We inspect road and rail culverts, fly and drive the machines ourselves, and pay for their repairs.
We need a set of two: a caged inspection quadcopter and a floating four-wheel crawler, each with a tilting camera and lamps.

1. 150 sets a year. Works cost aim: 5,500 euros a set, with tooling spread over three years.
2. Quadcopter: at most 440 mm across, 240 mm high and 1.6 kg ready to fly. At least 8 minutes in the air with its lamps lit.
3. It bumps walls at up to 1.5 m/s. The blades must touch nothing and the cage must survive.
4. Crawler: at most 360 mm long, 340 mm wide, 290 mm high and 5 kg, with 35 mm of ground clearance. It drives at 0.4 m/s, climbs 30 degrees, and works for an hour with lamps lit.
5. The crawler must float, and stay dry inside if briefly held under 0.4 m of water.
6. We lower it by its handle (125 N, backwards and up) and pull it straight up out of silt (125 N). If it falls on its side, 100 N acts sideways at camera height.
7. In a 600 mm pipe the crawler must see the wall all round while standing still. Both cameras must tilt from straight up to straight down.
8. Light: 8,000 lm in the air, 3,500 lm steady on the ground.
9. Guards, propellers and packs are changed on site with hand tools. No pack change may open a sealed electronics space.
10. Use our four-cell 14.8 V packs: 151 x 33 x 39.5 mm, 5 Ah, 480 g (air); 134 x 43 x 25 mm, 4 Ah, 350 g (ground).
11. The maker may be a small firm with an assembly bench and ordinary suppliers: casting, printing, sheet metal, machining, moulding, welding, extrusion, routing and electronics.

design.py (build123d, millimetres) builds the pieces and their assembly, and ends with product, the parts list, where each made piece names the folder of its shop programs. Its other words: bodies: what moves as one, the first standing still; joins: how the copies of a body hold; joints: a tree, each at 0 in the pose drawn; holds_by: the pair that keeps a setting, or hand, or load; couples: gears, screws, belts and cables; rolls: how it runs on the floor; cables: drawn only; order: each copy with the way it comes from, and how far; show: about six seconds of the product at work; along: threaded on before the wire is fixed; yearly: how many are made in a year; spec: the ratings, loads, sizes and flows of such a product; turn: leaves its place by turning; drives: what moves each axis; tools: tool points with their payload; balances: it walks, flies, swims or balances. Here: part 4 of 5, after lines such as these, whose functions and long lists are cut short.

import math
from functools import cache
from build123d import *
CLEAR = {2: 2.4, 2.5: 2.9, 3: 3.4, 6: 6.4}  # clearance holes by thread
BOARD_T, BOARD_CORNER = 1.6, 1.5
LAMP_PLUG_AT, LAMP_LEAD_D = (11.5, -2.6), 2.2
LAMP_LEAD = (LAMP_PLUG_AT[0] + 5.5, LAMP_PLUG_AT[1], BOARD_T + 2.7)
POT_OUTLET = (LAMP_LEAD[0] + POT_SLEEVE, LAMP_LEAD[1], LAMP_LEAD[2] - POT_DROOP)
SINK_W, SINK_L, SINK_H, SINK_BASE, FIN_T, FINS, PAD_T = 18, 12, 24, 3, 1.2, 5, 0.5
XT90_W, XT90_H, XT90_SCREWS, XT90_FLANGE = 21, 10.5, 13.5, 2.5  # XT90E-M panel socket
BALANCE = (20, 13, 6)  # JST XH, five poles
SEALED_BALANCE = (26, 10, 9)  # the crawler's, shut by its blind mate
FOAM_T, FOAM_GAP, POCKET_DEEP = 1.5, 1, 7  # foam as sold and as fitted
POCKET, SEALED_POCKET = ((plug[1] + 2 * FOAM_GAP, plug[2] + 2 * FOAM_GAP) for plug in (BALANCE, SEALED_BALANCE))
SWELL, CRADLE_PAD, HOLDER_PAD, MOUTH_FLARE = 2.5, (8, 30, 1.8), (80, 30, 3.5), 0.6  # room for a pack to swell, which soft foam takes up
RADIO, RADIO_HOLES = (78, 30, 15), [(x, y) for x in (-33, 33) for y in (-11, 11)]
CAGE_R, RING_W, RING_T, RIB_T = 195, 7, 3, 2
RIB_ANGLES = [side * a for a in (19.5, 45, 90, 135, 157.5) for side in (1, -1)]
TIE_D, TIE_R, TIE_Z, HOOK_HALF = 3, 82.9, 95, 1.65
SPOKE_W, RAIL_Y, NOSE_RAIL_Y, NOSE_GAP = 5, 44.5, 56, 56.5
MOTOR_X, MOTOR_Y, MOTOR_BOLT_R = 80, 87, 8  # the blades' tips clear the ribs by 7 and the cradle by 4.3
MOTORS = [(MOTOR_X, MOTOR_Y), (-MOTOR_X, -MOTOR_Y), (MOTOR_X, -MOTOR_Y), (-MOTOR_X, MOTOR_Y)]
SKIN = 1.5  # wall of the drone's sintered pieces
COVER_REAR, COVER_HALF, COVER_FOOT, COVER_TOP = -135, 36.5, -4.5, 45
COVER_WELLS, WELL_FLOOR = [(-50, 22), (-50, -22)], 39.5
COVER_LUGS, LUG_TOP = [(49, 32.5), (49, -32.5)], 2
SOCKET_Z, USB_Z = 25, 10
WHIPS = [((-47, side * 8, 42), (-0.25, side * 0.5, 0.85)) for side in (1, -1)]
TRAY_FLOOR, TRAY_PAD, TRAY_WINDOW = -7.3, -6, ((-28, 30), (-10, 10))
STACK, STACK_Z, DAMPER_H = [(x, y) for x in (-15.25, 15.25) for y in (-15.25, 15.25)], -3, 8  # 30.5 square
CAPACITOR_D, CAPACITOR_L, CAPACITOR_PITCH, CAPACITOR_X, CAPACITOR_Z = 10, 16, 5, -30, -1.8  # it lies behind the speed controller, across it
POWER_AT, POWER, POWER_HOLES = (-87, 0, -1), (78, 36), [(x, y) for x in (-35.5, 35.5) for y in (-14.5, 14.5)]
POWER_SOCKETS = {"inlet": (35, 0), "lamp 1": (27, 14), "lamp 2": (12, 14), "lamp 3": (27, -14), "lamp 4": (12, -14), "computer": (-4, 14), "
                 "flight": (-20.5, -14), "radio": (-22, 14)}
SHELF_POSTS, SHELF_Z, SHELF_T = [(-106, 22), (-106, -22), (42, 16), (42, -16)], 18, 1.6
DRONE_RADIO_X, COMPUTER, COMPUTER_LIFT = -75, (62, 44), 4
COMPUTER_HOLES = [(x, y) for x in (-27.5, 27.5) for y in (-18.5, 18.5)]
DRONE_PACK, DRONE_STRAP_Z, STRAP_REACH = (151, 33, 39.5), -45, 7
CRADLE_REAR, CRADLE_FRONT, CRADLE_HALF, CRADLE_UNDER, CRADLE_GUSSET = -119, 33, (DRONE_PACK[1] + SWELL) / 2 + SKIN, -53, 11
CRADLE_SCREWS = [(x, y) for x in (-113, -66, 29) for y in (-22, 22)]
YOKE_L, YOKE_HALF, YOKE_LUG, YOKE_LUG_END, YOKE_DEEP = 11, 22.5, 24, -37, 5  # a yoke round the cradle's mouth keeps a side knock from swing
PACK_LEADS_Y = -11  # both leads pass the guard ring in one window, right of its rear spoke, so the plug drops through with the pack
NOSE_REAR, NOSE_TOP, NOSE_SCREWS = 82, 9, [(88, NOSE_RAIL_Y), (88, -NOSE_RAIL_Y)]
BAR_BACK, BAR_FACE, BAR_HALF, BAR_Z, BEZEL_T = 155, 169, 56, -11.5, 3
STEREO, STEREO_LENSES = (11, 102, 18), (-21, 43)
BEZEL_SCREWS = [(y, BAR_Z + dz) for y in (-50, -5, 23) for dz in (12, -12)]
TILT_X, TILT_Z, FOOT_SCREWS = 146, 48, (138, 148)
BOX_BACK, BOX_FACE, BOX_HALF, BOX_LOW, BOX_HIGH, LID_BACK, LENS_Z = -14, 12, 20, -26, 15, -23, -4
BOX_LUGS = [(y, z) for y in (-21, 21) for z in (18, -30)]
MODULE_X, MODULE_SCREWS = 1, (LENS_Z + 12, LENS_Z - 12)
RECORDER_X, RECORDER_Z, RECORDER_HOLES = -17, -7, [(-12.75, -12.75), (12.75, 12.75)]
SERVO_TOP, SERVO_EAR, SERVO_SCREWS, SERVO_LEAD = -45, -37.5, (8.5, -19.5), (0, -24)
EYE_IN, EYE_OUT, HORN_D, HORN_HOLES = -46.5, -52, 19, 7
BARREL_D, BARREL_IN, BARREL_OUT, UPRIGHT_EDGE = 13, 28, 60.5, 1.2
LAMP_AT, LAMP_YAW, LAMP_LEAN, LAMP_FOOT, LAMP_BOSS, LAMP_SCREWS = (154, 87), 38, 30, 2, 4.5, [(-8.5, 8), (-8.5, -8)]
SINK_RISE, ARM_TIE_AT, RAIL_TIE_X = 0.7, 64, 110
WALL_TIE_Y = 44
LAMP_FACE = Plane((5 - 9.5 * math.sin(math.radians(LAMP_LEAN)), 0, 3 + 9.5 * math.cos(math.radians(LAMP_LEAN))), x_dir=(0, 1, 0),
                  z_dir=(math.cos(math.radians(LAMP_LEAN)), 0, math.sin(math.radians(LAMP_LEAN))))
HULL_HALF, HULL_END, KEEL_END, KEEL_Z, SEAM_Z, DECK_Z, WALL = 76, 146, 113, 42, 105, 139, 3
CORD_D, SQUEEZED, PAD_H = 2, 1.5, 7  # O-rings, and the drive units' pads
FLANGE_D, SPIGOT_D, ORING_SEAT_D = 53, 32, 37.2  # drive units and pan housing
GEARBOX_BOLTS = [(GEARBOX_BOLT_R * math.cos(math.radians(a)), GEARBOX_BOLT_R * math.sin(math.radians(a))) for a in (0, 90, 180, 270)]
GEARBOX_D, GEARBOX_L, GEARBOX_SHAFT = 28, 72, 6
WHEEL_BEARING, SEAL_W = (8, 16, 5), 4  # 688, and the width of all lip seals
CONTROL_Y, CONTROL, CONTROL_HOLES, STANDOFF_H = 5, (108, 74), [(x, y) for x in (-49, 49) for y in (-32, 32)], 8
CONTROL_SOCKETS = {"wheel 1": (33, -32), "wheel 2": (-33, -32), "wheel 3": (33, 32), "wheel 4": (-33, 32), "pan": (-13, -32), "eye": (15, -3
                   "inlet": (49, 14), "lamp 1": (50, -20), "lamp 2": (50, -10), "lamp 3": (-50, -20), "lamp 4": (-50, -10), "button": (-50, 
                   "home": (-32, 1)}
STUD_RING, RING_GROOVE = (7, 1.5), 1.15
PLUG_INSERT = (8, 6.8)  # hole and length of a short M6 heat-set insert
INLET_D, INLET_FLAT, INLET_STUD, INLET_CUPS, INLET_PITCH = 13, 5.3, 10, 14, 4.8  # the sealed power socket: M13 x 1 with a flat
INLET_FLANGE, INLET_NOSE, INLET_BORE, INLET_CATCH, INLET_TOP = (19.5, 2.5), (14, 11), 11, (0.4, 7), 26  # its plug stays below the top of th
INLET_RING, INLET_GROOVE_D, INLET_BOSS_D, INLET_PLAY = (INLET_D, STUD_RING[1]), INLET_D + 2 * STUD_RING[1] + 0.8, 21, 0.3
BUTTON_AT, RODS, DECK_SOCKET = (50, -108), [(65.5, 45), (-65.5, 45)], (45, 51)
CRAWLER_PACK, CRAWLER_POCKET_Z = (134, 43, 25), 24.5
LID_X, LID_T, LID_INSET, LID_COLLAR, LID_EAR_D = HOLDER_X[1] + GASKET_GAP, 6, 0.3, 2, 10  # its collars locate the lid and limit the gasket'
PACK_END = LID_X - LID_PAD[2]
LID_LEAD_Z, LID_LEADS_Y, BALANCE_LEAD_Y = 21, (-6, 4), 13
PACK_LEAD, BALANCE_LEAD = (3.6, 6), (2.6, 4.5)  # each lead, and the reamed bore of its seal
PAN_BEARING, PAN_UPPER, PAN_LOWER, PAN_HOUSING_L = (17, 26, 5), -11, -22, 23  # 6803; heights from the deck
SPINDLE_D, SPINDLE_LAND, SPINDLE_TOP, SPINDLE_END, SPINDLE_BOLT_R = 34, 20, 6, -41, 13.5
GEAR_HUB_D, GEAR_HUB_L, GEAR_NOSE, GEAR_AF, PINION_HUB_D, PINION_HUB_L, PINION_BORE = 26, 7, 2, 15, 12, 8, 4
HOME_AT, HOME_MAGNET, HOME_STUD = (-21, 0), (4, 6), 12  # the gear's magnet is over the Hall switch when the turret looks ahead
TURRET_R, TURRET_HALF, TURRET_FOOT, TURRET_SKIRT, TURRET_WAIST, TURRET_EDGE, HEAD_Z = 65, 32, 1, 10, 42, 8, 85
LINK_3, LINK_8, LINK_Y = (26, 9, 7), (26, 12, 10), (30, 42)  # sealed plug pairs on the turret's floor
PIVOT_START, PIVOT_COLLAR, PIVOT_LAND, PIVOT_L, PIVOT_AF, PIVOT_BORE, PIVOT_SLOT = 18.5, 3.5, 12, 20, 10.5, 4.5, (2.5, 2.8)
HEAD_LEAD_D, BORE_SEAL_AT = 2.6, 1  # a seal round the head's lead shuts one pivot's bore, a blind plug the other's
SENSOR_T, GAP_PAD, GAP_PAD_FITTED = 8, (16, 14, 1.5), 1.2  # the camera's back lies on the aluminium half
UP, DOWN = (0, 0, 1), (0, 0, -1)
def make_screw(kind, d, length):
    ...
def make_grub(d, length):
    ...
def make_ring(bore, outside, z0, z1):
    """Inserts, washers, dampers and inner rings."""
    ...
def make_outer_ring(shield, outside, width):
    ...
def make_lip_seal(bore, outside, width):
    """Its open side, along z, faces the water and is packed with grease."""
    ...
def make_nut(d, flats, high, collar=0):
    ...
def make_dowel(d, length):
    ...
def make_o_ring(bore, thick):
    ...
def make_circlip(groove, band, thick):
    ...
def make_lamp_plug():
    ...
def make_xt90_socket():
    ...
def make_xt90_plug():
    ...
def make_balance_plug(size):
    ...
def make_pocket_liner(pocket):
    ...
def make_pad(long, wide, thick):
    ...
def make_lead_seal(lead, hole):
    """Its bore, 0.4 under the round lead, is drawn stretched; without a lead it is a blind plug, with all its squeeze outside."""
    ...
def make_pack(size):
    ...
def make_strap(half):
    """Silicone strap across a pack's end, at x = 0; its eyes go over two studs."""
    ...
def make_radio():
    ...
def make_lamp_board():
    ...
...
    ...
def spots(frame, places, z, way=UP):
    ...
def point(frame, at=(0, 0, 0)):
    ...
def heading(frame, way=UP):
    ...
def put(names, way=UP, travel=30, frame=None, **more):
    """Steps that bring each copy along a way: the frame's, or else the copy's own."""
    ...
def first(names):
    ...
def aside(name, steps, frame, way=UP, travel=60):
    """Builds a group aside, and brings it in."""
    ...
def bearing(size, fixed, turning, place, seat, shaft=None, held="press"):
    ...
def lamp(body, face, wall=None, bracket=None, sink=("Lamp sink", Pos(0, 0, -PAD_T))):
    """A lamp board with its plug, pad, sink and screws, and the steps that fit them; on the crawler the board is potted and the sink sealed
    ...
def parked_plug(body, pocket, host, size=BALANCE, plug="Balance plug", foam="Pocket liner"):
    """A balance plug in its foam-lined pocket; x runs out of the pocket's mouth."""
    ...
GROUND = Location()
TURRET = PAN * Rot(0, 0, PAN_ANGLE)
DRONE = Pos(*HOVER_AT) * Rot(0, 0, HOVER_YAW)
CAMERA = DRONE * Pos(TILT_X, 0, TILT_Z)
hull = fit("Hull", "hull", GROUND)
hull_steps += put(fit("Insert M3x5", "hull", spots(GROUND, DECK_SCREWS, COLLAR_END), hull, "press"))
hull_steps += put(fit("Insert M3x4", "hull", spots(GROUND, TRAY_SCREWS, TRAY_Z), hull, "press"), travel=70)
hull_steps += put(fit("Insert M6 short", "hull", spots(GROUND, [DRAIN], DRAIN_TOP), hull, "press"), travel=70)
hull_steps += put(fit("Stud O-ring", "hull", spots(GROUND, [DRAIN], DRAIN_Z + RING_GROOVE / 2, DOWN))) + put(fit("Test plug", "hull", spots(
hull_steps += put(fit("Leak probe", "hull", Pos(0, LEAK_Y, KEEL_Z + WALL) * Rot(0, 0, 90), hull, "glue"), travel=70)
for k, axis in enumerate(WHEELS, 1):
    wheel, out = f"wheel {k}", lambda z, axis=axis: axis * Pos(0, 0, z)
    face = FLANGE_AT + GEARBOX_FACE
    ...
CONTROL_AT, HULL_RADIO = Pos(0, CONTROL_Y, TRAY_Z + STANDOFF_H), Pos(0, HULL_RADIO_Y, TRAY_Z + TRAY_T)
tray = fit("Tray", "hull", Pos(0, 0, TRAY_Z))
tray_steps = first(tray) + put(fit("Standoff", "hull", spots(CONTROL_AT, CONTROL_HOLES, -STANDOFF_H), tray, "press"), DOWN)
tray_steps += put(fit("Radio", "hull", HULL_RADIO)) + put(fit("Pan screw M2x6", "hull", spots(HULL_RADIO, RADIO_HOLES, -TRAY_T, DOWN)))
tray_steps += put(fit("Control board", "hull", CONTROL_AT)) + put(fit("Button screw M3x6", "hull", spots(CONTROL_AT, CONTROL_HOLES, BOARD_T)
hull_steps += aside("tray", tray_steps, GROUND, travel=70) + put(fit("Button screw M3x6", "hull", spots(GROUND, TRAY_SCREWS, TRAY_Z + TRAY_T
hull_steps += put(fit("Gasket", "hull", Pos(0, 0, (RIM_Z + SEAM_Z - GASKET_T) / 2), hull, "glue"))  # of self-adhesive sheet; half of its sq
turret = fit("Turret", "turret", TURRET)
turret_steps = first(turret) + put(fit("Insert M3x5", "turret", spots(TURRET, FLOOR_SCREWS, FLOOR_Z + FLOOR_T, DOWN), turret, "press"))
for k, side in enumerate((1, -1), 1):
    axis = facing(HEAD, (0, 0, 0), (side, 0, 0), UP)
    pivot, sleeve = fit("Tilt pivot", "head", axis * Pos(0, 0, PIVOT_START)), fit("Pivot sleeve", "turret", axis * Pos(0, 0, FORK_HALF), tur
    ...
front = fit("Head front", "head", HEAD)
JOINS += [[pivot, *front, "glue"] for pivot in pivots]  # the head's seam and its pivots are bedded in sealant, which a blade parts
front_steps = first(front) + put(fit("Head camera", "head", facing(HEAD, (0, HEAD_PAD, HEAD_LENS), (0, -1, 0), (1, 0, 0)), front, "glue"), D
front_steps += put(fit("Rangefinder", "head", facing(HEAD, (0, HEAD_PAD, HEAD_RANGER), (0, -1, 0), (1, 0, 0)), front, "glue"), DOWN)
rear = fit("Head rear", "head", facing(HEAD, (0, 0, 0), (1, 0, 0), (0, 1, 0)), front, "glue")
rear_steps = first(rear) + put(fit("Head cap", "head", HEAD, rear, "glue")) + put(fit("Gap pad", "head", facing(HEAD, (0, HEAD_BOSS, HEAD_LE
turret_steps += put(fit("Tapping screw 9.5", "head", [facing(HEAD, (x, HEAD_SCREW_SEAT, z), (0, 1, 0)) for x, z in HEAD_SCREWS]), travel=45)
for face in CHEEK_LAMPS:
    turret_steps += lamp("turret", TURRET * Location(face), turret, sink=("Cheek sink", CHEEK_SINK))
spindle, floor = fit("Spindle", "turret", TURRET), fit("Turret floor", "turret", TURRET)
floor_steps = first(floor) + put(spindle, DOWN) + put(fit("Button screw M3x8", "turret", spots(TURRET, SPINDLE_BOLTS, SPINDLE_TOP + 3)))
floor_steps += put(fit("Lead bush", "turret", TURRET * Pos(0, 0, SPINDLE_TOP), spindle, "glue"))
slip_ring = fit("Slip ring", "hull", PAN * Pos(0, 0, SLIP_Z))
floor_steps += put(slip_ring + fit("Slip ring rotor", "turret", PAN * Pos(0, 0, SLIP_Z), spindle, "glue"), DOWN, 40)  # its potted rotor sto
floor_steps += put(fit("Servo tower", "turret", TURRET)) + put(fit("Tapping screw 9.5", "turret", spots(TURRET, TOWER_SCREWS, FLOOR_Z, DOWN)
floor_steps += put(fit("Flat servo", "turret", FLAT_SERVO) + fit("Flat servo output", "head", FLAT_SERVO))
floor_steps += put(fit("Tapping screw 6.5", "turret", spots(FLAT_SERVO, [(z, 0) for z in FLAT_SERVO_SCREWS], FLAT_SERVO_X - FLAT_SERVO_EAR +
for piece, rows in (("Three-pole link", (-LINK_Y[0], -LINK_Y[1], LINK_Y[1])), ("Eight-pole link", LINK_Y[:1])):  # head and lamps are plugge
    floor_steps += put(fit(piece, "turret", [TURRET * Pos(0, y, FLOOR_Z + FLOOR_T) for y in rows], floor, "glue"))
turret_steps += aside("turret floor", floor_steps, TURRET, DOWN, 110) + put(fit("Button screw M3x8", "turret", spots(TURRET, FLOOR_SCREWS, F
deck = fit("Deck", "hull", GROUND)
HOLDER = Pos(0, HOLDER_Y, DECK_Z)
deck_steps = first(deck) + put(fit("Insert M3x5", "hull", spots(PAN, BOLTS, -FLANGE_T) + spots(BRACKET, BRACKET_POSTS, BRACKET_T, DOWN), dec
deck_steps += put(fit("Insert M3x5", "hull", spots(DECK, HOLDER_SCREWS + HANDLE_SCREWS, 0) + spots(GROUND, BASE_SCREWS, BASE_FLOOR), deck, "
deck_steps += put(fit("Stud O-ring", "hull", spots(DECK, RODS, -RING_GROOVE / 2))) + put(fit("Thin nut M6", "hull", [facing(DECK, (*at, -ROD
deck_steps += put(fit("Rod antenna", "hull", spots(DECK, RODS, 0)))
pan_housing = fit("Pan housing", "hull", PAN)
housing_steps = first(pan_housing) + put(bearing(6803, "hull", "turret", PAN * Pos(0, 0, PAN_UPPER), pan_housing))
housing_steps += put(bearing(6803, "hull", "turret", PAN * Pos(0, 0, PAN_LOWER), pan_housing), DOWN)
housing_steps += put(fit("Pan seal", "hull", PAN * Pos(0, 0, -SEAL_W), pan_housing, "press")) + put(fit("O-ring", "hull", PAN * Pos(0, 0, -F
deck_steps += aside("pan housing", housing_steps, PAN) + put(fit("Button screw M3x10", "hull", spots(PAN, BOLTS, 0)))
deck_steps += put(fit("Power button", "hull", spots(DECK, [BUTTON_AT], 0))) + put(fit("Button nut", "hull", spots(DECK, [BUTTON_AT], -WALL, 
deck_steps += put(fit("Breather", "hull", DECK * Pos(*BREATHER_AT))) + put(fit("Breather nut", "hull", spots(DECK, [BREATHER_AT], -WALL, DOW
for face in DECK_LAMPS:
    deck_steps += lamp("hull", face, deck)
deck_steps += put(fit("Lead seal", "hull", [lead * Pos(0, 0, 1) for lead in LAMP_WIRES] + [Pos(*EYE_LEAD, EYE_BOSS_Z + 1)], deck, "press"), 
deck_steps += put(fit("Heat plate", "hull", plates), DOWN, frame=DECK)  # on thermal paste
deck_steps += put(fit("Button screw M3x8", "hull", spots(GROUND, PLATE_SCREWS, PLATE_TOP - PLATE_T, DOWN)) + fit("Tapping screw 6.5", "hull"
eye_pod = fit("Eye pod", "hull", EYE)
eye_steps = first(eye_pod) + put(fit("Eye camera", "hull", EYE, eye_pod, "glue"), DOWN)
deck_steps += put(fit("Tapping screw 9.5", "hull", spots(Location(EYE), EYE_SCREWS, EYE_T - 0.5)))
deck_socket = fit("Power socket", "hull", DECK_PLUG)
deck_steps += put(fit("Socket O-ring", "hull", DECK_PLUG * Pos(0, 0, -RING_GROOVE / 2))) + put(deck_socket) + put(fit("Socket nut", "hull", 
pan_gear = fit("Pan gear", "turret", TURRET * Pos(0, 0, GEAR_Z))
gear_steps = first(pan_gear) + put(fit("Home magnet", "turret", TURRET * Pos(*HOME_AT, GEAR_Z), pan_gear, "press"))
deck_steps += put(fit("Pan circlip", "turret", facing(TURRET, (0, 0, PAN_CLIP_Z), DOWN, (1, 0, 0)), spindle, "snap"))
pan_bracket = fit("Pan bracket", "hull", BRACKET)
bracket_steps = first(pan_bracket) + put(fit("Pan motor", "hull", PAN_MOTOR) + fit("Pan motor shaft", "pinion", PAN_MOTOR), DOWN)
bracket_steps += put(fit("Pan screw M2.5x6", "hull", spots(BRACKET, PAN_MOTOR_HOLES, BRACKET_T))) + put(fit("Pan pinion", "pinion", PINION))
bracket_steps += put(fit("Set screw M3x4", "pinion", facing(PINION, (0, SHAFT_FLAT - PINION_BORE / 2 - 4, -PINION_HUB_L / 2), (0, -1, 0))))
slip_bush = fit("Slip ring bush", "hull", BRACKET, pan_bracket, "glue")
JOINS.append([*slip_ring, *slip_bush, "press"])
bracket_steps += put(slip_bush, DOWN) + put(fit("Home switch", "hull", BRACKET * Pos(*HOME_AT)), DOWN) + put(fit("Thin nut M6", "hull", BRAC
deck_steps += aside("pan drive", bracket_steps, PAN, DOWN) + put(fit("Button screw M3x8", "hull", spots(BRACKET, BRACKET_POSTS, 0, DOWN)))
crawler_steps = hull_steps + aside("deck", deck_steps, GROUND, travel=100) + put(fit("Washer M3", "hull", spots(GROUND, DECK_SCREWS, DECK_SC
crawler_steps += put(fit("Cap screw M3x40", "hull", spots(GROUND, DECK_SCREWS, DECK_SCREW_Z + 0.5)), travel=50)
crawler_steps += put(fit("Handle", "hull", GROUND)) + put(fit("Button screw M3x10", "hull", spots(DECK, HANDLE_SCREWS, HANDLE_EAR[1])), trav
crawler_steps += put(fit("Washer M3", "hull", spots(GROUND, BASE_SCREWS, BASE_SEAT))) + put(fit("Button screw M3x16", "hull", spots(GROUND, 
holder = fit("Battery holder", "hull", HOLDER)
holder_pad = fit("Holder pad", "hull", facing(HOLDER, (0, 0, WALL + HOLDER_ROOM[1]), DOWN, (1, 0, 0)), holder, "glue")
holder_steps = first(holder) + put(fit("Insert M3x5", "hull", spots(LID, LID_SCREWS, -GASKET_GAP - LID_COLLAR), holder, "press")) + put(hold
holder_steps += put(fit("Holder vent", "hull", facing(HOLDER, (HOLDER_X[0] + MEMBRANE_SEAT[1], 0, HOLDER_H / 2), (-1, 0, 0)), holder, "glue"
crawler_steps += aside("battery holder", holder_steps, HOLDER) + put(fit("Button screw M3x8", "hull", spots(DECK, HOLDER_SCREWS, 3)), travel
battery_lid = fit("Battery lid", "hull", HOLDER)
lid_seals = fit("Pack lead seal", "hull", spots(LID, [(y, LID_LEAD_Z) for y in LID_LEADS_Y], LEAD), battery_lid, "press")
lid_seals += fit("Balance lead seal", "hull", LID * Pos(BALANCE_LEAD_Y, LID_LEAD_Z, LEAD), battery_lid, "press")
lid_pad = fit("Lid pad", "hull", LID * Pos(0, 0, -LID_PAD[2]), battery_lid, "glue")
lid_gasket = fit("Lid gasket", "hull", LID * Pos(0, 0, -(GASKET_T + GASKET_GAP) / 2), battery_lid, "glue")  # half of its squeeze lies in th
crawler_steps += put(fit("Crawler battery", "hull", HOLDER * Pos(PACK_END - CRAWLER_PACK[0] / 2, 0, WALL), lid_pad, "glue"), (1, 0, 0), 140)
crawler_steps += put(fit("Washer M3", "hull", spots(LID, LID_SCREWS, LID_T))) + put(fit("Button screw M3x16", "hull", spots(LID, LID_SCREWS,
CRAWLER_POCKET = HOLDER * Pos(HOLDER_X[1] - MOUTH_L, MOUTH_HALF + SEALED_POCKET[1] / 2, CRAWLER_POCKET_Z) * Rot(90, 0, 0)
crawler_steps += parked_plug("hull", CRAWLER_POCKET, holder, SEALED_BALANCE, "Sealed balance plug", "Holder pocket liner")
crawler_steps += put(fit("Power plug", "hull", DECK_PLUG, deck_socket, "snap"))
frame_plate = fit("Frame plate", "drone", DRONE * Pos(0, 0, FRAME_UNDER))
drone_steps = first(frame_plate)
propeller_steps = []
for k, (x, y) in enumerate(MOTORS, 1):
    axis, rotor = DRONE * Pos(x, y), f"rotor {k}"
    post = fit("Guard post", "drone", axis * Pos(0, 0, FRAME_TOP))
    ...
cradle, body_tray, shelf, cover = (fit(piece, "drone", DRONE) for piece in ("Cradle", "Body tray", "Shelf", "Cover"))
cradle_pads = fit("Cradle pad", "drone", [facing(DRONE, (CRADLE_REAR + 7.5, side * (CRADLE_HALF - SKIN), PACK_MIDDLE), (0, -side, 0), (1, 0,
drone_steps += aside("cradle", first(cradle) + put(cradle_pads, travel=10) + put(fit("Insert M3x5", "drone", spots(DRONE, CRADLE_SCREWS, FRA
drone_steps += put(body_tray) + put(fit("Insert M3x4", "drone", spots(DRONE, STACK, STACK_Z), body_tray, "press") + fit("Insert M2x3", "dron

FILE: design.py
drone_steps += put(fit("Button screw M3x10", "drone", spots(DRONE, CRADLE_SCREWS, TRAY_PAD)))
FLIGHT_Z = STACK_Z + BOARD_T + DAMPER_H
drone_steps += put(fit("Speed controller", "drone", DRONE * Pos(0, 0, STACK_Z))) + put(fit("Damper", "drone", spots(DRONE, STACK, STACK_Z + BOARD_T)))
drone_steps += put(fit("Bulk capacitor", "drone", facing(DRONE, (CAPACITOR_X, 0, CAPACITOR_Z), (-1, 0, 0)), body_tray, "glue"), frame=DRONE)
drone_steps += put(fit("Flight controller", "drone", DRONE * Pos(0, 0, FLIGHT_Z))) + put(fit("Cap screw M3x16", "drone", spots(DRONE, STACK, FLIGHT_Z + BOARD_T)))
drone_steps += put(fit("Power board", "drone", DRONE * Pos(*POWER_AT))) + put(fit("Tapping screw 6.5", "drone", spots(DRONE * Pos(*POWER_AT), POWER_HOLES, BOARD_T)))
REAR_PLUG = facing(DRONE, (COVER_REAR, 0, SOCKET_Z), (-1, 0, 0), (0, 1, 0))
rear_socket = fit("XT90 socket", "drone", REAR_PLUG)
drone_steps += put(rear_socket) + put(fit("Tapping screw 9.5", "drone", spots(REAR_PLUG, [(-XT90_SCREWS, 0), (XT90_SCREWS, 0)], XT90_FLANGE)))
drone_steps += put(fit("USB socket", "drone", facing(DRONE, (COVER_REAR, 0, USB_Z), (-1, 0, 0), (0, 1, 0)), body_tray, "glue"))
SHELF_TOP = SHELF_Z + SHELF_T
DRONE_RADIO, COMPUTER_AT = DRONE * Pos(DRONE_RADIO_X, 0, SHELF_TOP), DRONE * Pos(0, 0, SHELF_TOP + COMPUTER_LIFT)
shelf_steps = first(shelf) + put(fit("Insert M2x3", "drone", spots(DRONE, COVER_WELLS, WELL_FLOOR), shelf, "press"))
shelf_steps += put(fit("Radio", "drone", DRONE_RADIO)) + put(fit("Pan screw M2x6", "drone", spots(DRONE_RADIO, RADIO_HOLES, -SHELF_T, DOWN)))
shelf_steps += put(fit("Vision computer", "drone", COMPUTER_AT)) + put(fit("Tapping screw 6.5", "drone", spots(COMPUTER_AT, COMPUTER_HOLES, BOARD_T)))
drone_steps += aside("shelf", shelf_steps, DRONE) + put(fit("Tapping screw 6.5", "drone", spots(DRONE, SHELF_POSTS, SHELF_TOP)))
guard = fit("Guard ring", "drone", DRONE * Pos(0, 0, -RING_T / 2))
drone_steps += put(guard, travel=60) + put(fit("Button screw M3x8", "drone", spots(DRONE, MOTORS, RING_T / 2)))

# Drone: nose, camera, lamps and cover
nose = fit("Nose", "drone", DRONE)

nose_steps = first(nose) + put(fit("Insert M3x5", "drone", spots(DRONE, NOSE_SCREWS, RING_T / 2, DOWN), nose, "press"))
nose_steps += put(fit("Foam pad", "drone", facing(DRONE, (BAR_FACE - STEREO[0] - FOAM_GAP, 0, BAR_Z), (1, 0, 0), (0, 1, 0)), nose, "glue"))
nose_steps += put(fit("Stereo camera", "drone", DRONE * Pos(BAR_FACE, 0, BAR_Z)), (1, 0, 0)) + put(fit("Bezel", "drone", DRONE), (1, 0, 0))
nose_steps += put(fit("Tapping screw 6.5", "drone", [facing(DRONE, (BAR_FACE + SKIN, y, z), (1, 0, 0)) for y, z in BEZEL_SCREWS]))
drone_steps += aside("nose", nose_steps, DRONE, (1, 0, 0)) + put(fit("Button screw M3x8", "drone", spots(DRONE, NOSE_SCREWS, -RING_T / 2, DOWN)))
MICRO_SERVO = facing(CAMERA, (0, SERVO_TOP, 0), (0, -1, 0), UP)
CAMERA_MODULE, RECORDER = facing(CAMERA, (MODULE_X, 0, LENS_Z), (1, 0, 0), UP), facing(CAMERA, (RECORDER_X, 0, RECORDER_Z), (1, 0, 0), (0, 1, 0))
box = fit("Camera box", "camera", CAMERA)
tilt_pin = fit("Tilt pin", "camera", facing(CAMERA, (0, BOX_HALF - SKIN, 0), (0, 1, 0)), box, "glue")
camera_steps = first(box) + put(tilt_pin) + put(fit("Camera module", "camera", CAMERA_MODULE), DOWN, 45)
camera_steps += put(fit("Tapping screw 6.5", "camera", [facing(CAMERA, (MODULE_X - BOARD_T, 0, z), (-1, 0, 0)) for z in MODULE_SCREWS]))
camera_steps += put(fit("Micro servo", "camera", MICRO_SERVO) + fit("Micro servo output", "drone", MICRO_SERVO))
camera_steps += put(fit("Tapping screw 6.5", "camera", [facing(CAMERA, (0, SERVO_EAR - 1.5, z), (0, -1, 0)) for z in SERVO_SCREWS]))
camera_lid = fit("Camera lid", "camera", CAMERA)
lid_steps = first(camera_lid) + put(fit("Recorder pad", "camera", RECORDER * Pos(0, 0, LID_BACK + SKIN - RECORDER_X), camera_lid, "glue"))
lid_steps += put(fit("Recorder", "camera", RECORDER)) + put(fit("Tapping screw 6.5", "camera", spots(RECORDER, RECORDER_HOLES, BOARD_T)))
camera_steps += aside("camera lid", lid_steps, CAMERA, (-1, 0, 0)) + put(fit("Tapping screw 6.5", "camera", [facing(CAMERA, (BOX_BACK - 2, y, z), (-1, 0, 0)) for y, z in BOX_LUGS]))
leg, bracket = fit("Servo upright", "drone", DRONE), fit("Pivot bracket", "drone", DRONE)
feet = {side: [(x, side * NOSE_RAIL_Y) for x in FOOT_SCREWS] for side in (1, -1)}
HORN_FACE = SERVO_TOP - EYE_OUT + 2
leg_steps = first(leg) + put(fit("Insert M3x5", "drone", spots(DRONE, feet[-1], NOSE_TOP, DOWN), leg, "press")) + put(fit("Servo horn", "drone", MICRO_SERVO))
leg_steps += put(fit("Tapping screw 6.5", "drone", spots(MICRO_SERVO, [(HORN_HOLES, 0), (0, HORN_HOLES), (-HORN_HOLES, 0), (0, -HORN_HOLES)], HORN_FACE)))
camera_steps += aside("servo upright", leg_steps, CAMERA, (0, -1, 0)) + put(fit("Pan screw M2.5x10", "drone", MICRO_SERVO * Pos(0, 0, HORN_FACE)))
pivot_steps = first(bracket) + put(fit("Insert M3x5", "drone", spots(DRONE, feet[1], NOSE_TOP, DOWN), bracket, "press"))
pivot_steps += put(bearing(683, "drone", "camera", facing(CAMERA, (0, BARREL_IN + 0.5, 0), (0, 1, 0)), bracket, tilt_pin, "glue"), DOWN)
camera_steps += aside("pivot bracket", pivot_steps, CAMERA, (0, 1, 0))
drone_steps += aside("camera", camera_steps, DRONE) + put(fit("Button screw M3x16", "drone", spots(DRONE, feet[1] + feet[-1], -RING_T / 2, DOWN)))
DRONE_LAMPS = []
for side in (1, -1):
    pair = [DRONE * lamp_place(side) * Rot(turn, 0, 0) for turn in (0, 180)]
    drone_steps += put(fit("Lamp bracket", "drone", pair)) + put(fit("Tapping screw 9.5", "drone", [at * Pos(*LAMP_SCREWS[0], RING_T / 2 + LAMP_FOOT) for at in pair]))
    for at, way in zip(pair, (side, -side)):
        DRONE_LAMPS.append(at * Location(LAMP_FACE) * Rot(0, 0, 90 + 90 * way))
        drone_steps += lamp("drone", DRONE_LAMPS[-1], bracket=at)
    drone_steps.append({"put": fit("Rail tie", "drone", facing(DRONE, (RAIL_TIE_X, side * NOSE_RAIL_Y, 0), (side, 0, 0), (0, side, 0)), nose, "tie"), "in_place": "tied"})
    drone_steps.append({"put": fit("Wall tie", "drone", facing(DRONE, (NOSE_REAR, side * WALL_TIE_Y, 0), (0, -1, 0), (1, 0, 0)), nose, "tie"), "in_place": "tied"})
cover_steps = first(cover) + put(fit("Whip antenna", "drone", [facing(DRONE, *whip) for whip in WHIPS], cover, "glue"))  # their coax is long enough to plug with the cover lifted
drone_steps += aside("cover", cover_steps, DRONE) + put(fit("Pan screw M2x6", "drone", spots(DRONE, COVER_WELLS, WELL_FLOOR + 2)) + fit("Pan screw M2x10", "drone", spots(DRONE, COVER_LUGS, LUG_TOP)), travel=50)

# Drone: propellers, cage and battery
ribs = fit("Rib", "drone", [DRONE * Rot(0, 0, angle) * Rot(90, 0, 0) * Pos(0, 0, -RIB_T / 2) for angle in RIB_ANGLES])
ties = fit("Tie", "drone", [DRONE * Pos(0, 0, z) for z in (TIE_Z, -TIE_Z)])
JOINS += [[tie, rib, "tie"] for tie in ties for rib in ribs]
drone_steps += propeller_steps + put(ribs, (1, 0, 0), 130) + [{"put": [tie], "in_place": "tied"} for tie in ties]
DRONE_PACK_END = CRADLE_FRONT - SKIN - DRONE_PACK[0]
drone_steps += [{"put": fit("Drone battery", "drone", DRONE * Pos(DRONE_PACK_END + DRONE_PACK[0] / 2, 0, CRADLE_UNDER + SKIN)), "from": heading(DRONE, (-1, 0, 0)), "travel": 240}]
drone_steps += [{"put": fit("Drone strap", "drone", DRONE * Pos(DRONE_PACK_END, 0, DRONE_STRAP_Z)), "in_place": "tied"}]
drone_steps += parked_plug("drone", DRONE * Pos(CRADLE_REAR, 0, CRADLE_UNDER - POCKET[1] / 2) * Rot(0, 0, 180), cradle)
drone_steps += put(fit("XT90 plug", "drone", REAR_PLUG * Pos(0, 0, XT90_FLANGE), rear_socket, "press"), travel=15)

if __name__ == "__main__":
    assembly = Compound(children=[
        *[at * make_hull() for at in PLACES["Hull"]],  # Hull
        *[at * make_deck() for at in PLACES["Deck"]],  # Deck
        *[at * make_gasket() for at in PLACES["Gasket"]],  # Gasket
        *[at * make_tray() for at in PLACES["Tray"]],  # Tray
        *[at * make_heat_plate() for at in PLACES["Heat plate"]],  # Heat plate
        *[at * make_control_board() for at in PLACES["Control board"]],  # Control board
        *[at * make_leak_probe() for at in PLACES["Leak probe"]],  # Leak probe
        *[at * make_test_plug() for at in PLACES["Test plug"]],  # Test plug
        *[at * make_gear_motor(GEARBOX_D, GEARBOX_L, 12, GEARBOX_SHAFT, tuple(GEARBOX_BOLTS), 3) for at in PLACES["Wheel motor"]],  # Wheel motor
        *[at * make_motor_shaft(GEARBOX_SHAFT, 16) for at in PLACES["Wheel motor shaft"]],  # Wheel motor shaft
        *[at * make_motor_flange() for at in PLACES["Motor flange"]],  # Motor flange
        *[at * make_bearing_housing() for at in PLACES["Bearing housing"]],  # Bearing housing
        *[at * make_axle() for at in PLACES["Axle"]],  # Axle
        *[at * make_lip_seal(8, 16, SEAL_W) for at in PLACES["Axle seal"]],  # Axle seal
        *[at * make_circlip(CLIP_GROOVE[0], 1.4, 0.8) for at in PLACES["Circlip"]],  # Circlip
        *[at * make_o_ring(SPIGOT_D, CORD_D) for at in PLACES["O-ring"]],  # O-ring
        *[at * make_o_ring(*STUD_RING) for at in PLACES["Stud O-ring"]],  # Stud O-ring
        *[at * make_lead_seal(LAMP_LEAD_D, LAMP_WIRE_D) for at in PLACES["Lead seal"]],  # Lead seal
        *[at * make_lead_seal(HEAD_LEAD_D, PIVOT_BORE) for at in PLACES["Head lead seal"]],  # Head lead seal
        *[at * make_lead_seal(0, PIVOT_BORE) for at in PLACES["Blind seal"]],  # Blind seal
        *[at * make_hex_hub() for at in PLACES["Hex hub"]],  # Hex hub
        *[at * make_rim() for at in PLACES["Rim"]],  # Rim
        *[at * make_tyre() for at in PLACES["Tyre"]],  # Tyre
        *[at * make_eye_pod() for at in PLACES["Eye pod"]],  # Eye pod
        *[at * make_eye_camera() for at in PLACES["Eye camera"]],  # Eye camera
        *[at * make_button() for at in PLACES["Power button"]],  # Power button
        *[at * make_nut(12, 14, 2) for at in PLACES["Button nut"]],  # Button nut
        *[at * make_breather() for at in PLACES["Breather"]],  # Breather
        *[at * make_nut(12, 15, 4) for at in PLACES["Breather nut"]],  # Breather nut
        *[at * make_rod_antenna() for at in PLACES["Rod antenna"]],  # Rod antenna
        *[at * make_handle() for at in PLACES["Handle"]],  # Handle
        *[at * make_holder() for at in PLACES["Battery holder"]],  # Battery holder
        *[at * make_pad(*HOLDER_PAD) for at in PLACES["Holder pad"]],  # Holder pad
        *[at * make_pack(CRAWLER_PACK) for at in PLACES["Crawler battery"]],  # Crawler battery
        *[at * make_membrane() for at in PLACES["Holder vent"]],  # Holder vent
        *[at * make_battery_lid() for at in PLACES["Battery lid"]],  # Battery lid
        *[at * make_lid_gasket() for at in PLACES["Lid gasket"]],  # Lid gasket
        *[at * make_lid_pad() for at in PLACES["Lid pad"]],  # Lid pad
        *[at * make_lead_seal(*PACK_LEAD) for at in PLACES["Pack lead seal"]],  # Pack lead seal
        *[at * make_lead_seal(*BALANCE_LEAD) for at in PLACES["Balance lead seal"]],  # Balance lead seal
        *[at * make_balance_plug(SEALED_BALANCE) for at in PLACES["Sealed balance plug"]],  # Sealed balance plug
        *[at * make_pocket_liner(SEALED_POCKET) for at in PLACES["Holder pocket liner"]],  # Holder pocket liner
        *[at * make_power_socket() for at in PLACES["Power socket"]],  # Power socket
        *[at * make_o_ring(*INLET_RING) for at in PLACES["Socket O-ring"]],  # Socket O-ring
        *[at * make_nut(INLET_D, 17, 4) for at in PLACES["Socket nut"]],  # Socket nut
        *[at * make_power_plug() for at in PLACES["Power plug"]],  # Power plug
        *[at * make_pan_housing() for at in PLACES["Pan housing"]],  # Pan housing
        *[at * make_lip_seal(SPINDLE_LAND, PAN_BEARING[1], SEAL_W) for at in PLACES["Pan seal"]],  # Pan seal
        *[at * make_spindle() for at in PLACES["Spindle"]],  # Spindle
        *[at * make_lead_bush() for at in PLACES["Lead bush"]],  # Lead bush
        *[at * make_pan_gear() for at in PLACES["Pan gear"]],  # Pan gear
        *[at * make_circlip(PAN_GROOVE[0], 2.3, 1) for at in PLACES["Pan circlip"]],  # Pan circlip
        *[at * make_dowel(*HOME_MAGNET) for at in PLACES["Home magnet"]],  # Home magnet
        *[at * make_home_switch() for at in PLACES["Home switch"]],  # Home switch
        *[at * make_pan_pinion() for at in PLACES["Pan pinion"]],  # Pan pinion
        *[at * make_pan_bracket() for at in PLACES["Pan bracket"]],  # Pan bracket
        *[at * make_gear_motor(20, 45, 7, PINION_BORE, ((0, -7.5), (0, 7.5)), 2.5) for at in PLACES["Pan motor"]],  # Pan motor
        *[at * make_motor_shaft(PINION_BORE, 18) for at in PLACES["Pan motor shaft"]],  # Pan motor shaft
        *[at * make_slip_ring() for at in PLACES["Slip ring"]],  # Slip ring
        *[at * make_slip_rotor() for at in PLACES["Slip ring rotor"]],  # Slip ring rotor
        *[at * make_slip_bush() for at in PLACES["Slip ring bush"]],  # Slip ring bush
        *[at * make_turret() for at in PLACES["Turret"]],  # Turret
        *[at * make_turret_floor() for at in PLACES["Turret floor"]],  # Turret floor
        *[at * make_pad(*LINK_3) for at in PLACES["Three-pole link"]],  # Three-pole link
        *[at * make_pad(*LINK_8) for at in PLACES["Eight-pole link"]],  # Eight-pole link
        *[at * make_servo_tower() for at in PLACES["Servo tower"]],  # Servo tower
        *[at * make_pivot_sleeve() for at in PLACES["Pivot sleeve"]],  # Pivot sleeve
        *[at * make_tilt_pivot() for at in PLACES["Tilt pivot"]],  # Tilt pivot
        *[at * make_tilt_coupling() for at in PLACES["Tilt coupling"]],  # Tilt coupling
        *[at * make_lip_seal(10, 16, SEAL_W) for at in PLACES["Pivot seal"]],  # Pivot seal
        *[at * make_flat_servo() for at in PLACES["Flat servo"]],  # Flat servo
        *[at * make_flat_servo_output() for at in PLACES["Flat servo output"]],  # Flat servo output
        *[at * make_head_front() for at in PLACES["Head front"]],  # Head front

        *[at * make_head_rear() for at in PLACES["Head rear"]],  # Head rear
        *[at * make_head_cap() for at in PLACES["Head cap"]],  # Head cap
        *[at * make_pad(*GAP_PAD) for at in PLACES["Gap pad"]],  # Gap pad
        *[at * make_head_sensor(16, 16, 10) for at in PLACES["Head camera"]],  # Head camera
        *[at * make_head_sensor(10, 9, 7) for at in PLACES["Rangefinder"]],  # Rangefinder
        *[at * make_frame_plate() for at in PLACES["Frame plate"]],  # Frame plate
        *[at * make_guard_ring() for at in PLACES["Guard ring"]],  # Guard ring
        *[at * make_rib() for at in PLACES["Rib"]],  # Rib
        *[at * make_tie() for at in PLACES["Tie"]],  # Tie
        *[at * make_arm_tie() for at in PLACES["Arm tie"]],  # Arm tie
        *[at * make_rail_tie() for at in PLACES["Rail tie"]],  # Rail tie
        *[at * make_wall_tie() for at in PLACES["Wall tie"]],  # Wall tie
        *[at * make_guard_post() for at in PLACES["Guard post"]],  # Guard post
        *[at * make_stator() for at in PLACES["Motor stator"]],  # Motor stator
        *[at * make_rotor() for at in PLACES["Motor bell"]],  # Motor bell
        *[at * make_propeller(1) for at in PLACES["Propeller CCW"]],  # Propeller CCW
        *[at * make_propeller(-1) for at in PLACES["Propeller CW"]],  # Propeller CW
        *[at * make_cradle() for at in PLACES["Cradle"]],  # Cradle
        *[at * make_pad(*CRADLE_PAD) for at in PLACES["Cradle pad"]],  # Cradle pad
        *[at * make_body_tray() for at in PLACES["Body tray"]],  # Body tray
        *[at * make_shelf() for at in PLACES["Shelf"]],  # Shelf
        *[at * make_cover() for at in PLACES["Cover"]],  # Cover
        *[at * make_module((42, 44), tuple(STACK), 3.2, (22, 3)) for at in PLACES["Speed controller"]],  # Speed controller
        *[at * make_capacitor() for at in PLACES["Bulk capacitor"]],  # Bulk capacitor
        *[at * make_ring(3, 6.5, 0, DAMPER_H) for at in PLACES["Damper"]],  # Damper
        *[at * make_module((38, 38), tuple(STACK), 3.2, (22, 4)) for at in PLACES["Flight controller"]],  # Flight controller
        *[at * make_power_board() for at in PLACES["Power board"]],  # Power board
        *[at * make_computer() for at in PLACES["Vision computer"]],  # Vision computer
        *[at * make_radio() for at in PLACES["Radio"]],  # Radio
        *[at * make_whip() for at in PLACES["Whip antenna"]],  # Whip antenna
        *[at * make_usb_socket() for at in PLACES["USB socket"]],  # USB socket
        *[at * make_nose() for at in PLACES["Nose"]],  # Nose
        *[at * make_bezel() for at in PLACES["Bezel"]],  # Bezel
        *[at * make_pad(48, 14, FOAM_T) for at in PLACES["Foam pad"]],  # Foam pad
        *[at * make_stereo_camera() for at in PLACES["Stereo camera"]],  # Stereo camera
        *[at * make_servo_upright() for at in PLACES["Servo upright"]],  # Servo upright
        *[at * make_pivot_bracket() for at in PLACES["Pivot bracket"]],  # Pivot bracket
        *[at * make_camera_box() for at in PLACES["Camera box"]],  # Camera box
        *[at * make_camera_lid() for at in PLACES["Camera lid"]],  # Camera lid
        *[at * make_camera_module() for at in PLACES["Camera module"]],  # Camera module
        *[at * make_module((30, 30), tuple(RECORDER_HOLES), CLEAR[2], (19, 3)) for at in PLACES["Recorder"]],  # Recorder
        *[at * make_recorder_pad() for at in PLACES["Recorder pad"]],  # Recorder pad
        *[at * make_micro_servo() for at in PLACES["Micro servo"]],  # Micro servo
        *[at * make_micro_servo_output() for at in PLACES["Micro servo output"]],  # Micro servo output
        *[at * make_horn() for at in PLACES["Servo horn"]],  # Servo horn
        *[at * make_lamp_bracket() for at in PLACES["Lamp bracket"]],  # Lamp bracket
        *[at * make_pack(DRONE_PACK) for at in PLACES["Drone battery"]],  # Drone battery
        *[at * make_strap(YOKE_HALF) for at in PLACES["Drone strap"]],  # Drone strap
        *[at * make_lamp_board() for at in PLACES["Lamp board"]],  # Lamp board
        *[at * make_pad(SINK_W, SINK_L, PAD_T) for at in PLACES["Thermal pad"]],  # Thermal pad
        *[at * make_lamp_sink() for at in PLACES["Lamp sink"]],  # Lamp sink
        *[at * make_cheek_sink() for at in PLACES["Cheek sink"]],  # Cheek sink
        *[at * make_raked_sink() for at in PLACES["Raked sink"]],  # Raked sink
        *[at * make_lamp_plug() for at in PLACES["Lamp plug"]],  # Lamp plug
        *[at * make_lamp_potting() for at in PLACES["Lamp potting"]],  # Lamp potting
        *[at * make_xt90_socket() for at in PLACES["XT90 socket"]],  # XT90 socket
        *[at * make_xt90_plug() for at in PLACES["XT90 plug"]],  # XT90 plug
        *[at * make_pocket_liner(POCKET) for at in PLACES["Pocket liner"]],  # Pocket liner
        *[at * make_balance_plug(BALANCE) for at in PLACES["Balance plug"]],  # Balance plug
        *[at * make_outer_ring(10.7, 16, 5) for at in PLACES["Bearing 688 outer ring"]],  # Bearing 688 outer ring
        *[at * make_ring(8, 10.6, 0, 5) for at in PLACES["Bearing 688 inner ring"]],  # Bearing 688 inner ring
        *[at * make_outer_ring(4.4, 7, 3) for at in PLACES["Bearing 683 outer ring"]],  # Bearing 683 outer ring
        *[at * make_ring(3, 4.3, 0, 3) for at in PLACES["Bearing 683 inner ring"]],  # Bearing 683 inner ring
        *[at * make_outer_ring(20, 26, 5) for at in PLACES["Bearing 6803 outer ring"]],  # Bearing 6803 outer ring
        *[at * make_ring(17, 19.9, 0, 5) for at in PLACES["Bearing 6803 inner ring"]],  # Bearing 6803 inner ring
        *[at * make_ring(2, 3, -3, 0) for at in PLACES["Insert M2x3"]],  # Insert M2x3
        *[at * make_ring(3, 4, -4, 0) for at in PLACES["Insert M3x4"]],  # Insert M3x4
        *[at * make_ring(3, 4, -5, 0) for at in PLACES["Insert M3x5"]],  # Insert M3x5
        *[at * make_ring(6, PLUG_INSERT[0], -PLUG_INSERT[1], 0) for at in PLACES["Insert M6 short"]],  # Insert M6 short
        *[at * make_screw("cap", 3, 16) for at in PLACES["Cap screw M3x16"]],  # Cap screw M3x16
        *[at * make_screw("cap", 3, 40) for at in PLACES["Cap screw M3x40"]],  # Cap screw M3x40
        *[at * make_screw("button", 3, 6) for at in PLACES["Button screw M3x6"]],  # Button screw M3x6
        *[at * make_screw("button", 3, 8) for at in PLACES["Button screw M3x8"]],  # Button screw M3x8
        *[at * make_screw("button", 3, 10) for at in PLACES["Button screw M3x10"]],  # Button screw M3x10
        *[at * make_screw("button", 3, 16) for at in PLACES["Button screw M3x16"]],  # Button screw M3x16
        *[at * make_screw("pan", 2, 6) for at in PLACES["Pan screw M2x6"]],  # Pan screw M2x6
        *[at * make_screw("pan", 2, 10) for at in PLACES["Pan screw M2x10"]],  # Pan screw M2x10
        *[at * make_screw("pan", 2.5, 6) for at in PLACES["Pan screw M2.5x6"]],  # Pan screw M2.5x6
        *[at * make_screw("pan", 2.5, 10) for at in PLACES["Pan screw M2.5x10"]],  # Pan screw M2.5x10
        *[at * make_screw("sunk", 3, 8) for at in PLACES["Sunk screw M3x8"]],  # Sunk screw M3x8
        *[at * make_screw("tapping", 2.2, 6.5) for at in PLACES["Tapping screw 6.5"]],  # Tapping screw 6.5
        *[at * make_screw("tapping", 2.2, 9.5) for at in PLACES["Tapping screw 9.5"]],  # Tapping screw 9.5
        *[at * make_grub(3, 4) for at in PLACES["Set screw M3x4"]],  # Set screw M3x4
        *[at * make_nut(6, 10, 3) for at in PLACES["Thin nut M6"]],  # Thin nut M6
        *[at * make_ring(3.2, 7, 0, 0.5) for at in PLACES["Washer M3"]],  # Washer M3
        *[at * make_nut(5, 8, 4.7, 1.5) for at in PLACES["Lock nut M5"]],  # Lock nut M5
        *[at * make_ring(5.3, 10, 0, 1) for at in PLACES["Washer M5"]],  # Washer M5
        *[at * make_dowel(CROSS_PIN, 10) for at in PLACES["Cross pin"]],  # Cross pin
        *[at * make_dowel(3, 14) for at in PLACES["Tilt pin"]],  # Tilt pin
        *[at * make_ring(3, 4.2, 0, STANDOFF_H) for at in PLACES["Standoff"]],  # Standoff
    ])


# ---- The product ----
BLACK, ANODISED, STEEL, GLASS = "#1b1b1d plastic", "#1b1b1d anodised aluminium", "stainless steel", "#10121c plastic"
ALLOY, STAINLESS = "aluminium 6061-T6", "stainless steel 303"
WHEEL_MOTOR = "planetary gear motor 28 mm 12 V 100:1 with Hall encoder"
PAN_GEAR_MOTOR = "spur gear motor 20 mm 12 V 195:1 with Hall encoder"
ROTOR_MOTOR = "brushless motor 2306 1950 KV 4S 35 A with two ball bearings"
MICRO_SERVO_NAME, FLAT_SERVO_NAME = "micro servo 12 mm, 180 degrees, 5 V, 0.36 N m", "flat servo 8 mm with bar horn, 180 degrees, 5 V, 0.28 N m"
SLIP_RING = "capsule slip ring 12.4 mm, 12 ways of 2 A"


def made(folder, material, finish, **more):
    return {"folder": folder, "material": material, "finish": finish, **more}


def sintered(folder, finish):
    return made(folder, "PA12", finish)


def carbon(folder):
    return made(folder, "phenolic laminate", "#17181a plastic")


def unit(name, grams, finish, **more):
    return {"bought": name, "grams": grams, "finish": finish, **more}


def rubber(name, material="rubber NBR"):
    return {"bought": name, "material": material, "finish": "black rubber"}


def standard(name, finish=STEEL):
    return {"bought": name, "material": "stainless steel 304", "finish": finish}


def thread(male, d, pitch, at, z0, z1):
    return {"male": male, "d": d, "pitch": pitch, "from": [*at, z0], "to": [*at, z1]}


def hinge(name, on, moves, frame, way, **more):
    return {"name": name, "type": "hinge", "on": on, "moves": moves, "at": point(frame), "axis": heading(frame, way), **more}


def cable(d, finish, *runs):
    """Each run is (body, frame, points)."""
    stops = [(body, Vector(point(frame, at))) for body, frame, points in runs for at in points]
    way = lambda k: (stops[min(k + 1, len(stops) - 1)][1] - stops[k][1]).normalized() if k == 0 else (stops[k][1] - stops[k - 1][1]).normalized()
    ways = [way(k) if k in (0, len(stops) - 1) else (way(k) + way(k + 1)).normalized() for k in range(len(stops))]
    return {"d": d, "finish": finish, "through": [[body, list(at), [round(v, 3) for v in along]] for (body, at), along in zip(stops, ways)]}


def twin(finish, *runs, flat=(0.3, 0.5, 0.8)):
    """Two cores of 1.1 mm side by side, whose flat side faces that way."""
    lead = cable(1.1, finish, *runs)
    sides = [Vector(along).cross(Vector(flat)).normalized() for _, _, along in lead["through"]]
    for k in range(1, len(sides)):
        sides[k] *= math.copysign(1, sides[k].dot(sides[k - 1]))
    return [{**lead, "through": [[body, list(Vector(at) + side * s), along] for (body, at, along), side in zip(lead["through"], sides)]} for s in (-0.55, 0.55)]


# Rails of the drone: pack 14.8 V, 27 A mean and, nearly empty, 75 A peak (4 x 17.4 A and 5.7 A), by 4 mm2 leads and the XT90 to the speed controller, and on to the power board (8 A fuse).
#   A flight pack has no cut-out, which might open in the air: the speed controller limits the current, and the flight controller lands on low voltage.
#   Speed controller: rotors 1 to 4, limited to 20.5 A each in their windings (0.1 N m), by three-core leads along the arms; it takes its orders from the flight controller, which lands on loss of signal.
#   A capacitor across its supply pads damps the leads as the pack is plugged in, and takes the ripple.
#   Power board: four lamp drivers of 1.3 A (2,500 lm each); the flight controller sets their current, left and right, turns it down above 85 C, and to a tenth while the rotors stand;
#   a thermistor on the board itself turns them down above 85 C as well. On both machines the lamps are dark while the controller is in reset or its 5 V is down.
#   14.8 V 0.4 A to the radio; 5 V 1.5 A to flight controller and vision computer (which feeds the stereo camera); 5 V 1 A from a converter of its own, by the braided cable, to recorder, camera and tilt servo.
#   Unplugging the pack isolates all.
# Rails of the crawler: pack 14.8 V, 2 A mean and 11 A peak, by the sealed plug and socket (13 A) in the deck to the control board (10 A fuse). The deck button holds its main switch on, and cuts every drive.
#   Five H-bridges, limited to 1.8 A (pan: 0.8 A) and pulsed to 12 V, drive the wheel and pan motors; their Hall encoders (3.3 V) come back in the same six-core leads. Shorting a motor brakes it.
#   The wheels stop climbing when the inertial unit reads 40 degrees of pitch or roll. At each start the turret turns to the Hall switch (3.3 V), which zeroes its encoder.
#   Three lamp drivers of 1.3 A, each for two boards: bow, stern and, by the slip ring, the turret. The controller gives 7,500 lm for a minute, then 4,000 lm, and less above 70 C (turret: 85 C).
#   14.8 V 0.4 A to the radio; 3.3 V to controller, inertial unit and leak probe; 5 V to the driving camera;
#   5 V 1.3 A from a converter of its own, by the slip ring, to tilt servo, head camera and rangefinder.
RED, WIRE = "#d8261c rubber", "black rubber"
PLUG_TOP = BOARD_T + 6


def in_drone(*points):
    return "drone", DRONE, points


def in_hull(*points):
    return "hull", GROUND, points


def in_turret(*points):
    return "turret", TURRET, points


def to_power(socket):
    x, y = POWER_SOCKETS[socket]
    return "drone", DRONE * Pos(*POWER_AT), [(x + 4, y, PLUG_TOP + 4), (x, y, PLUG_TOP)]


def to_control(socket, aside=0):
    x, y = CONTROL_SOCKETS[socket]
    return "hull", CONTROL_AT, [(x, y + aside, PLUG_TOP + 9), (x, y + aside, PLUG_TOP)]

def from_lamp(body, face):
    return body, Location(face), [LAMP_LEAD] if body == "drone" else [LAMP_LEAD, POT_OUTLET]


def from_pack(y):
    return "hull", HOLDER, [(x, y, LID_LEAD_Z) for x in (PACK_END, LID_X + LID_T - 1, LID_X + LID_T + 1)]


def loop(centre, radius, start, sweep, z0, z1):
    """Points of a service loop, which sinks as it goes round."""
    count = abs(sweep) // 45
    turns = [math.radians(start + sweep * k / count) for k in range(count + 1)]
    return [(centre[0] + radius * math.cos(a), centre[1] + radius * math.sin(a), z0 + (z1 - z0) * k / count) for k, a in enumerate(turns)]


def mirrored(points, side, end=1):
    return [(side * x, end * y, z) for x, y, z in points]


def from_slip_ring(x, y):
    return in_turret((x, y, -18), (x, y, 7), (x, y, 13))


CABLES = []
INLET_X = POWER_AT[0] + POWER_SOCKETS["inlet"][0]
for s, colour in ((-1, RED), (1, WIRE)):
    link_y = -LINK_Y[s > 0]
    pack_y = PACK_LEADS_Y + s * 2.3
    pole = (DECK_SOCKET[0] - s * INLET_PITCH / 2, DECK_SOCKET[1])
    CABLES += [
        cable(4, colour, in_drone((DRONE_PACK_END, s * 4 - 6, -18), (-152, pack_y, -17), (-176, pack_y, -6), (-181, pack_y, 8), (-168, s * 3 - 4, 23), (-147.5, s * 5.5, SOCKET_Z))),
        cable(3.2, colour, in_drone((-124, s * 5.5, SOCKET_Z), (-118.5, s * 5, 21.5), (-113, s * 4, 15.5), (-104, s * 4, 14), (-60, s * 4, 14.5), (-33, s * 5, 5), (-21, s * 5, -1))),
        cable(1.2, colour, in_drone((CAPACITOR_X, s * CAPACITOR_PITCH / 2, CAPACITOR_Z), (-26, s * 3, -2.2), (-21, s * 5, -1.8))),
        cable(2.2, colour, in_drone((-21, s * 9, -1), (-33, s * 9, 4), (-43, s * 8, 10.5), (INLET_X + 2, s * 3.5, 8), (INLET_X, s * 2.7, 0.6))),
        cable(1.2, WIRE, in_drone(*mirrored([(-47, 8, 42), (-48, 6, 38.5), (-56, 4, 36.5), (-96, 3, 37), (-103, 9, 37.5), (-96, 15, 38), (-60, 14, 37), (-40, 12, 37), (-33.3, 10, 34),
                                             (-33, 8, 29.5), (-36, 7, 27)], 1, s))),
        cable(PACK_LEAD[0], colour, from_pack(LID_LEADS_Y[s > 0]), in_hull((84, 82 + s * 5, 163.5), (87, 74 + s * 4, 172.5), (81, 65 + s * 3, 182.5 + s), (67 - s, 57 + s * 2, 187 + s * 2),
                                                                           (51 - s * 2, 52 + s, 181 + s * 2), (*pole, DECK_Z + INLET_TOP + 3), (*pole, DECK_Z + INLET_TOP))),
        cable(3, colour, in_hull((*pole, DECK_Z - INLET_CUPS), (*pole, 118), (53 - s * 2, 44, 109), *loop((37, 34), 18 - s * 2, 0, -360, 106, 100), (53 - s * 2, 22 + s * 2, 88)),
              to_control("inlet", s * 2.5)),
        cable(1.8, WIRE, in_hull(*mirrored([(*RODS[0], 131), (*RODS[0], 122), (64.5, 46, 107), (59, 51, 98), *loop((40, 63), 14, 0, 360, 96, 92), (54, 72, 85), (53, 70, 72), (49, 62, 61),
                                            (39, 60, 59)], s))),
        cable(LAMP_LEAD_D, WIRE, from_slip_ring(s * 1.2, -1.3), in_turret(*mirrored([(6, -7, 21), (19, link_y + 16, 21), (27, link_y + 8, 16), (22, link_y + 1, 10.5), (13, link_y, 9.5)], s))),
        cable(LAMP_LEAD_D, WIRE, in_turret(*mirrored([(-13, link_y, 9.5), (-20, link_y, 11), (-24, link_y + 3, 18), (-15, -26 - 3 * s, 26), (10, -21 - 2 * s, 28 + 1.5 * s), (32, -24, 30), (42, -25, 42),
                                                      (42, -27.5, 72), (42, -28.8, 79.5), (42, -TURRET_HALF, CHEEK_WIRE_Z), (42, -37, 86.5), (42, -40, 91.5)], s)),
              ("turret", TURRET * cheek_lamp(s).location, [POT_OUTLET, LAMP_LEAD])),
    ]
for x, y in MOTORS:
    route = [(MOTOR_X - 8.5, MOTOR_Y, -13), (61.5, 83, -13), (52, 73.5, -10.5), (48.3, 61.5, -6.2), (43.3, 47.1, -5), (35, 35, -4), (27.5, 27.5, -3.3), (21, 21, -1.5)]
    CABLES.append(cable(3, WIRE, in_drone(*mirrored(route, math.copysign(1, x), math.copysign(1, y)))))
for k, face in enumerate(DRONE_LAMPS):
    s, up = (1, 1, -1, -1)[k], (1, -1)[k % 2]
    route = [(168, 70.5, up * 10), (161, 66.5, up * 6), (149, 64.5, up * 3.4), (100, 64, up * 3.4), (82, 62, up * 3.2), (76, 52, up - 3), (79, 24, up - 4.5), (77, 13, up - 4), (70, 11.3, up - 3.5),
             (61, 12, up - 3), (51, 21, up + 2), (34, 27, up + 6), (-30, 27, up + 9), (-46, 19, up + 13)]
    CABLES.append(cable(LAMP_LEAD_D, WIRE, from_lamp("drone", face), in_drone(*mirrored(route, 1, s)), to_power(f"lamp {k + 1}")))
SLEEVE_ENDS = {-4.8: [in_drone((52, -6, 9), (38, -8, 11), (28, -19, 13), (16, -24, 14), (-40, -24, 15)), to_power("camera")],
               -1.6: [in_drone((53, -1.6, 11), (50, -1.6, 22), (42, -1.6, 27), (31, -1.6, 25))],
               1.6: [in_drone((53, 1.6, 11), (50, 1.6, 22), (42, 1.6, 27), (31, 1.6, 25))],
               4.8: [in_drone((50, 4.8, 7), (35, 4.8, 7.5), (19, 4.8, 7.5))]}
for y, end in SLEEVE_ENDS.items():
    CABLES.append(cable(3, "#2a2a2c rubber", ("camera", CAMERA, [(-15.5, y, 8), (-18, y, 18), (-24, y, 31)]),
                        in_drone((109, y, 87), (94, y, 87), (81, y, 74), (77, y, 50), (79, y, 22), (77.5, y, 11), (70, y, 6.5), (62, y, 6.5)), *end))
LAMP_WAYS = [[(52, -45, 90)], [(-46, -80, 93), (-28, -72, 96), (20, -72, 94), (42, -56, 90), (45, -24, 86)], [(46, 81, 88), (26, 74, 88), (-4, 50, 90), (-36, 28, 87), (-51, 0, 89)], [(-58, 70, 88), (-57, 20, 88)]]
for k, face in enumerate(DECK_LAMPS, 1):
    s, end = (1, -1)[(k - 1) % 2], (-1, 1)[k > 2]
    CABLES.append(cable(3.5, WIRE, in_hull((s * 19, end * 82.5, 67), (s * 20, end * 75, 72), (s * 24, end * 60, 81), (s * 31, CONTROL_Y + end * 40, 83)), to_control(f"wheel {k}")))
    route = [(35.5, 147, 114.5), (LAMP_WIRE_X, 142.5, LAMP_WIRE_Z), (LAMP_WIRE_X, 138, LAMP_WIRE_Z), (LAMP_WIRE_X, 132, LAMP_WIRE_Z), (LAMP_WIRE_X, 129, LAMP_WIRE_Z), (LAMP_WIRE_X, 122.5, 108), (39, 116, 101),
             *loop((36, 96), 14, 0, -360, 100, 94)]
    CABLES.append(cable(LAMP_LEAD_D, WIRE, from_lamp("hull", face), in_hull(*mirrored(route, s, end), *LAMP_WAYS[k - 1]), to_control(f"lamp {k}")))
CABLES += [
    cable(2.4, RED, in_drone((DRONE_PACK_END, 0, -38), (-131, 0, -39), (-141, 0, -47), (-140, 0, -56), (-132, 0, -57))),
    cable(BALANCE_LEAD[0], RED, from_pack(BALANCE_LEAD_Y), in_hull((83.5, 102, 160.5), (87, 109, 162), (84, 116, 163)),
          ("hull", CRAWLER_POCKET, [(SEALED_BALANCE[0] - POCKET_DEEP + ahead, 0, 0) for ahead in (1, 0)])),
    cable(3, WIRE, in_drone((158, 30, -7), (148, 30, -7), (104, 18, -5.5), (80, 9, -4), (66, 8.6, -3.5), (55, 8, 3), (51, 8, 20), (43, 8, 27), (31, 8, 25))),
    cable(1.6, WIRE, in_drone((21, 0, -2), (26, 0, 0), (26, 0, 5), (19, 0, 7.4))),
    cable(1.6, WIRE, in_drone((-14, 0, 8.2), (-15, 0, 14), (-15, 0, 23.6))),
    cable(1.6, WIRE, in_drone((-19, -10, 7.4), (-40, -11, 14), (-80, -11, 15.5)), to_power("flight")),
    cable(1.6, WIRE, in_drone((-16, 10, 23.6), (-17, 10, 17), (-30, 10, 15), (-70, 11, 15.5)), to_power("computer")),
    cable(1.6, WIRE, in_drone((-90, 9, SHELF_TOP), (-93, 10, 15.5)), to_power("radio")),
    cable(1.6, WIRE, in_drone((-19, 2, 7.4), (-40, 0, 13), (-60, 0, 14), (-66, 0, SHELF_TOP))),
    cable(2, WIRE, in_drone((-31, 0, 25), (-33.5, 0, 25.5), (-36, 0, 26))),
    cable(1.6, WIRE, in_drone((-127, 0, USB_Z), (-112, 0, 11.5), (-70, -1, 12.5), (-30, -8, 15), (-18, -8, 17), (-16, -8, 23.6))),
    cable(1.2, WIRE, ("camera", CAMERA, [(-0.6, 0, LENS_Z), (-6, -1, 1), (-10, -4, 8.5), (-15.5, -4.8, 8)])),
    *twin(RED, ("camera", CAMERA, [(*SERVO_LEAD, 6), (*SERVO_LEAD, 14), (-3, -21, 22), (-10, -14, 24.5), (-16.5, -8.2, 21), (-16.5, -7.6, 14), (-15.5, -4.8, 8)]),
          flat=heading(CAMERA, (0.3, 0.9, 0.3))),
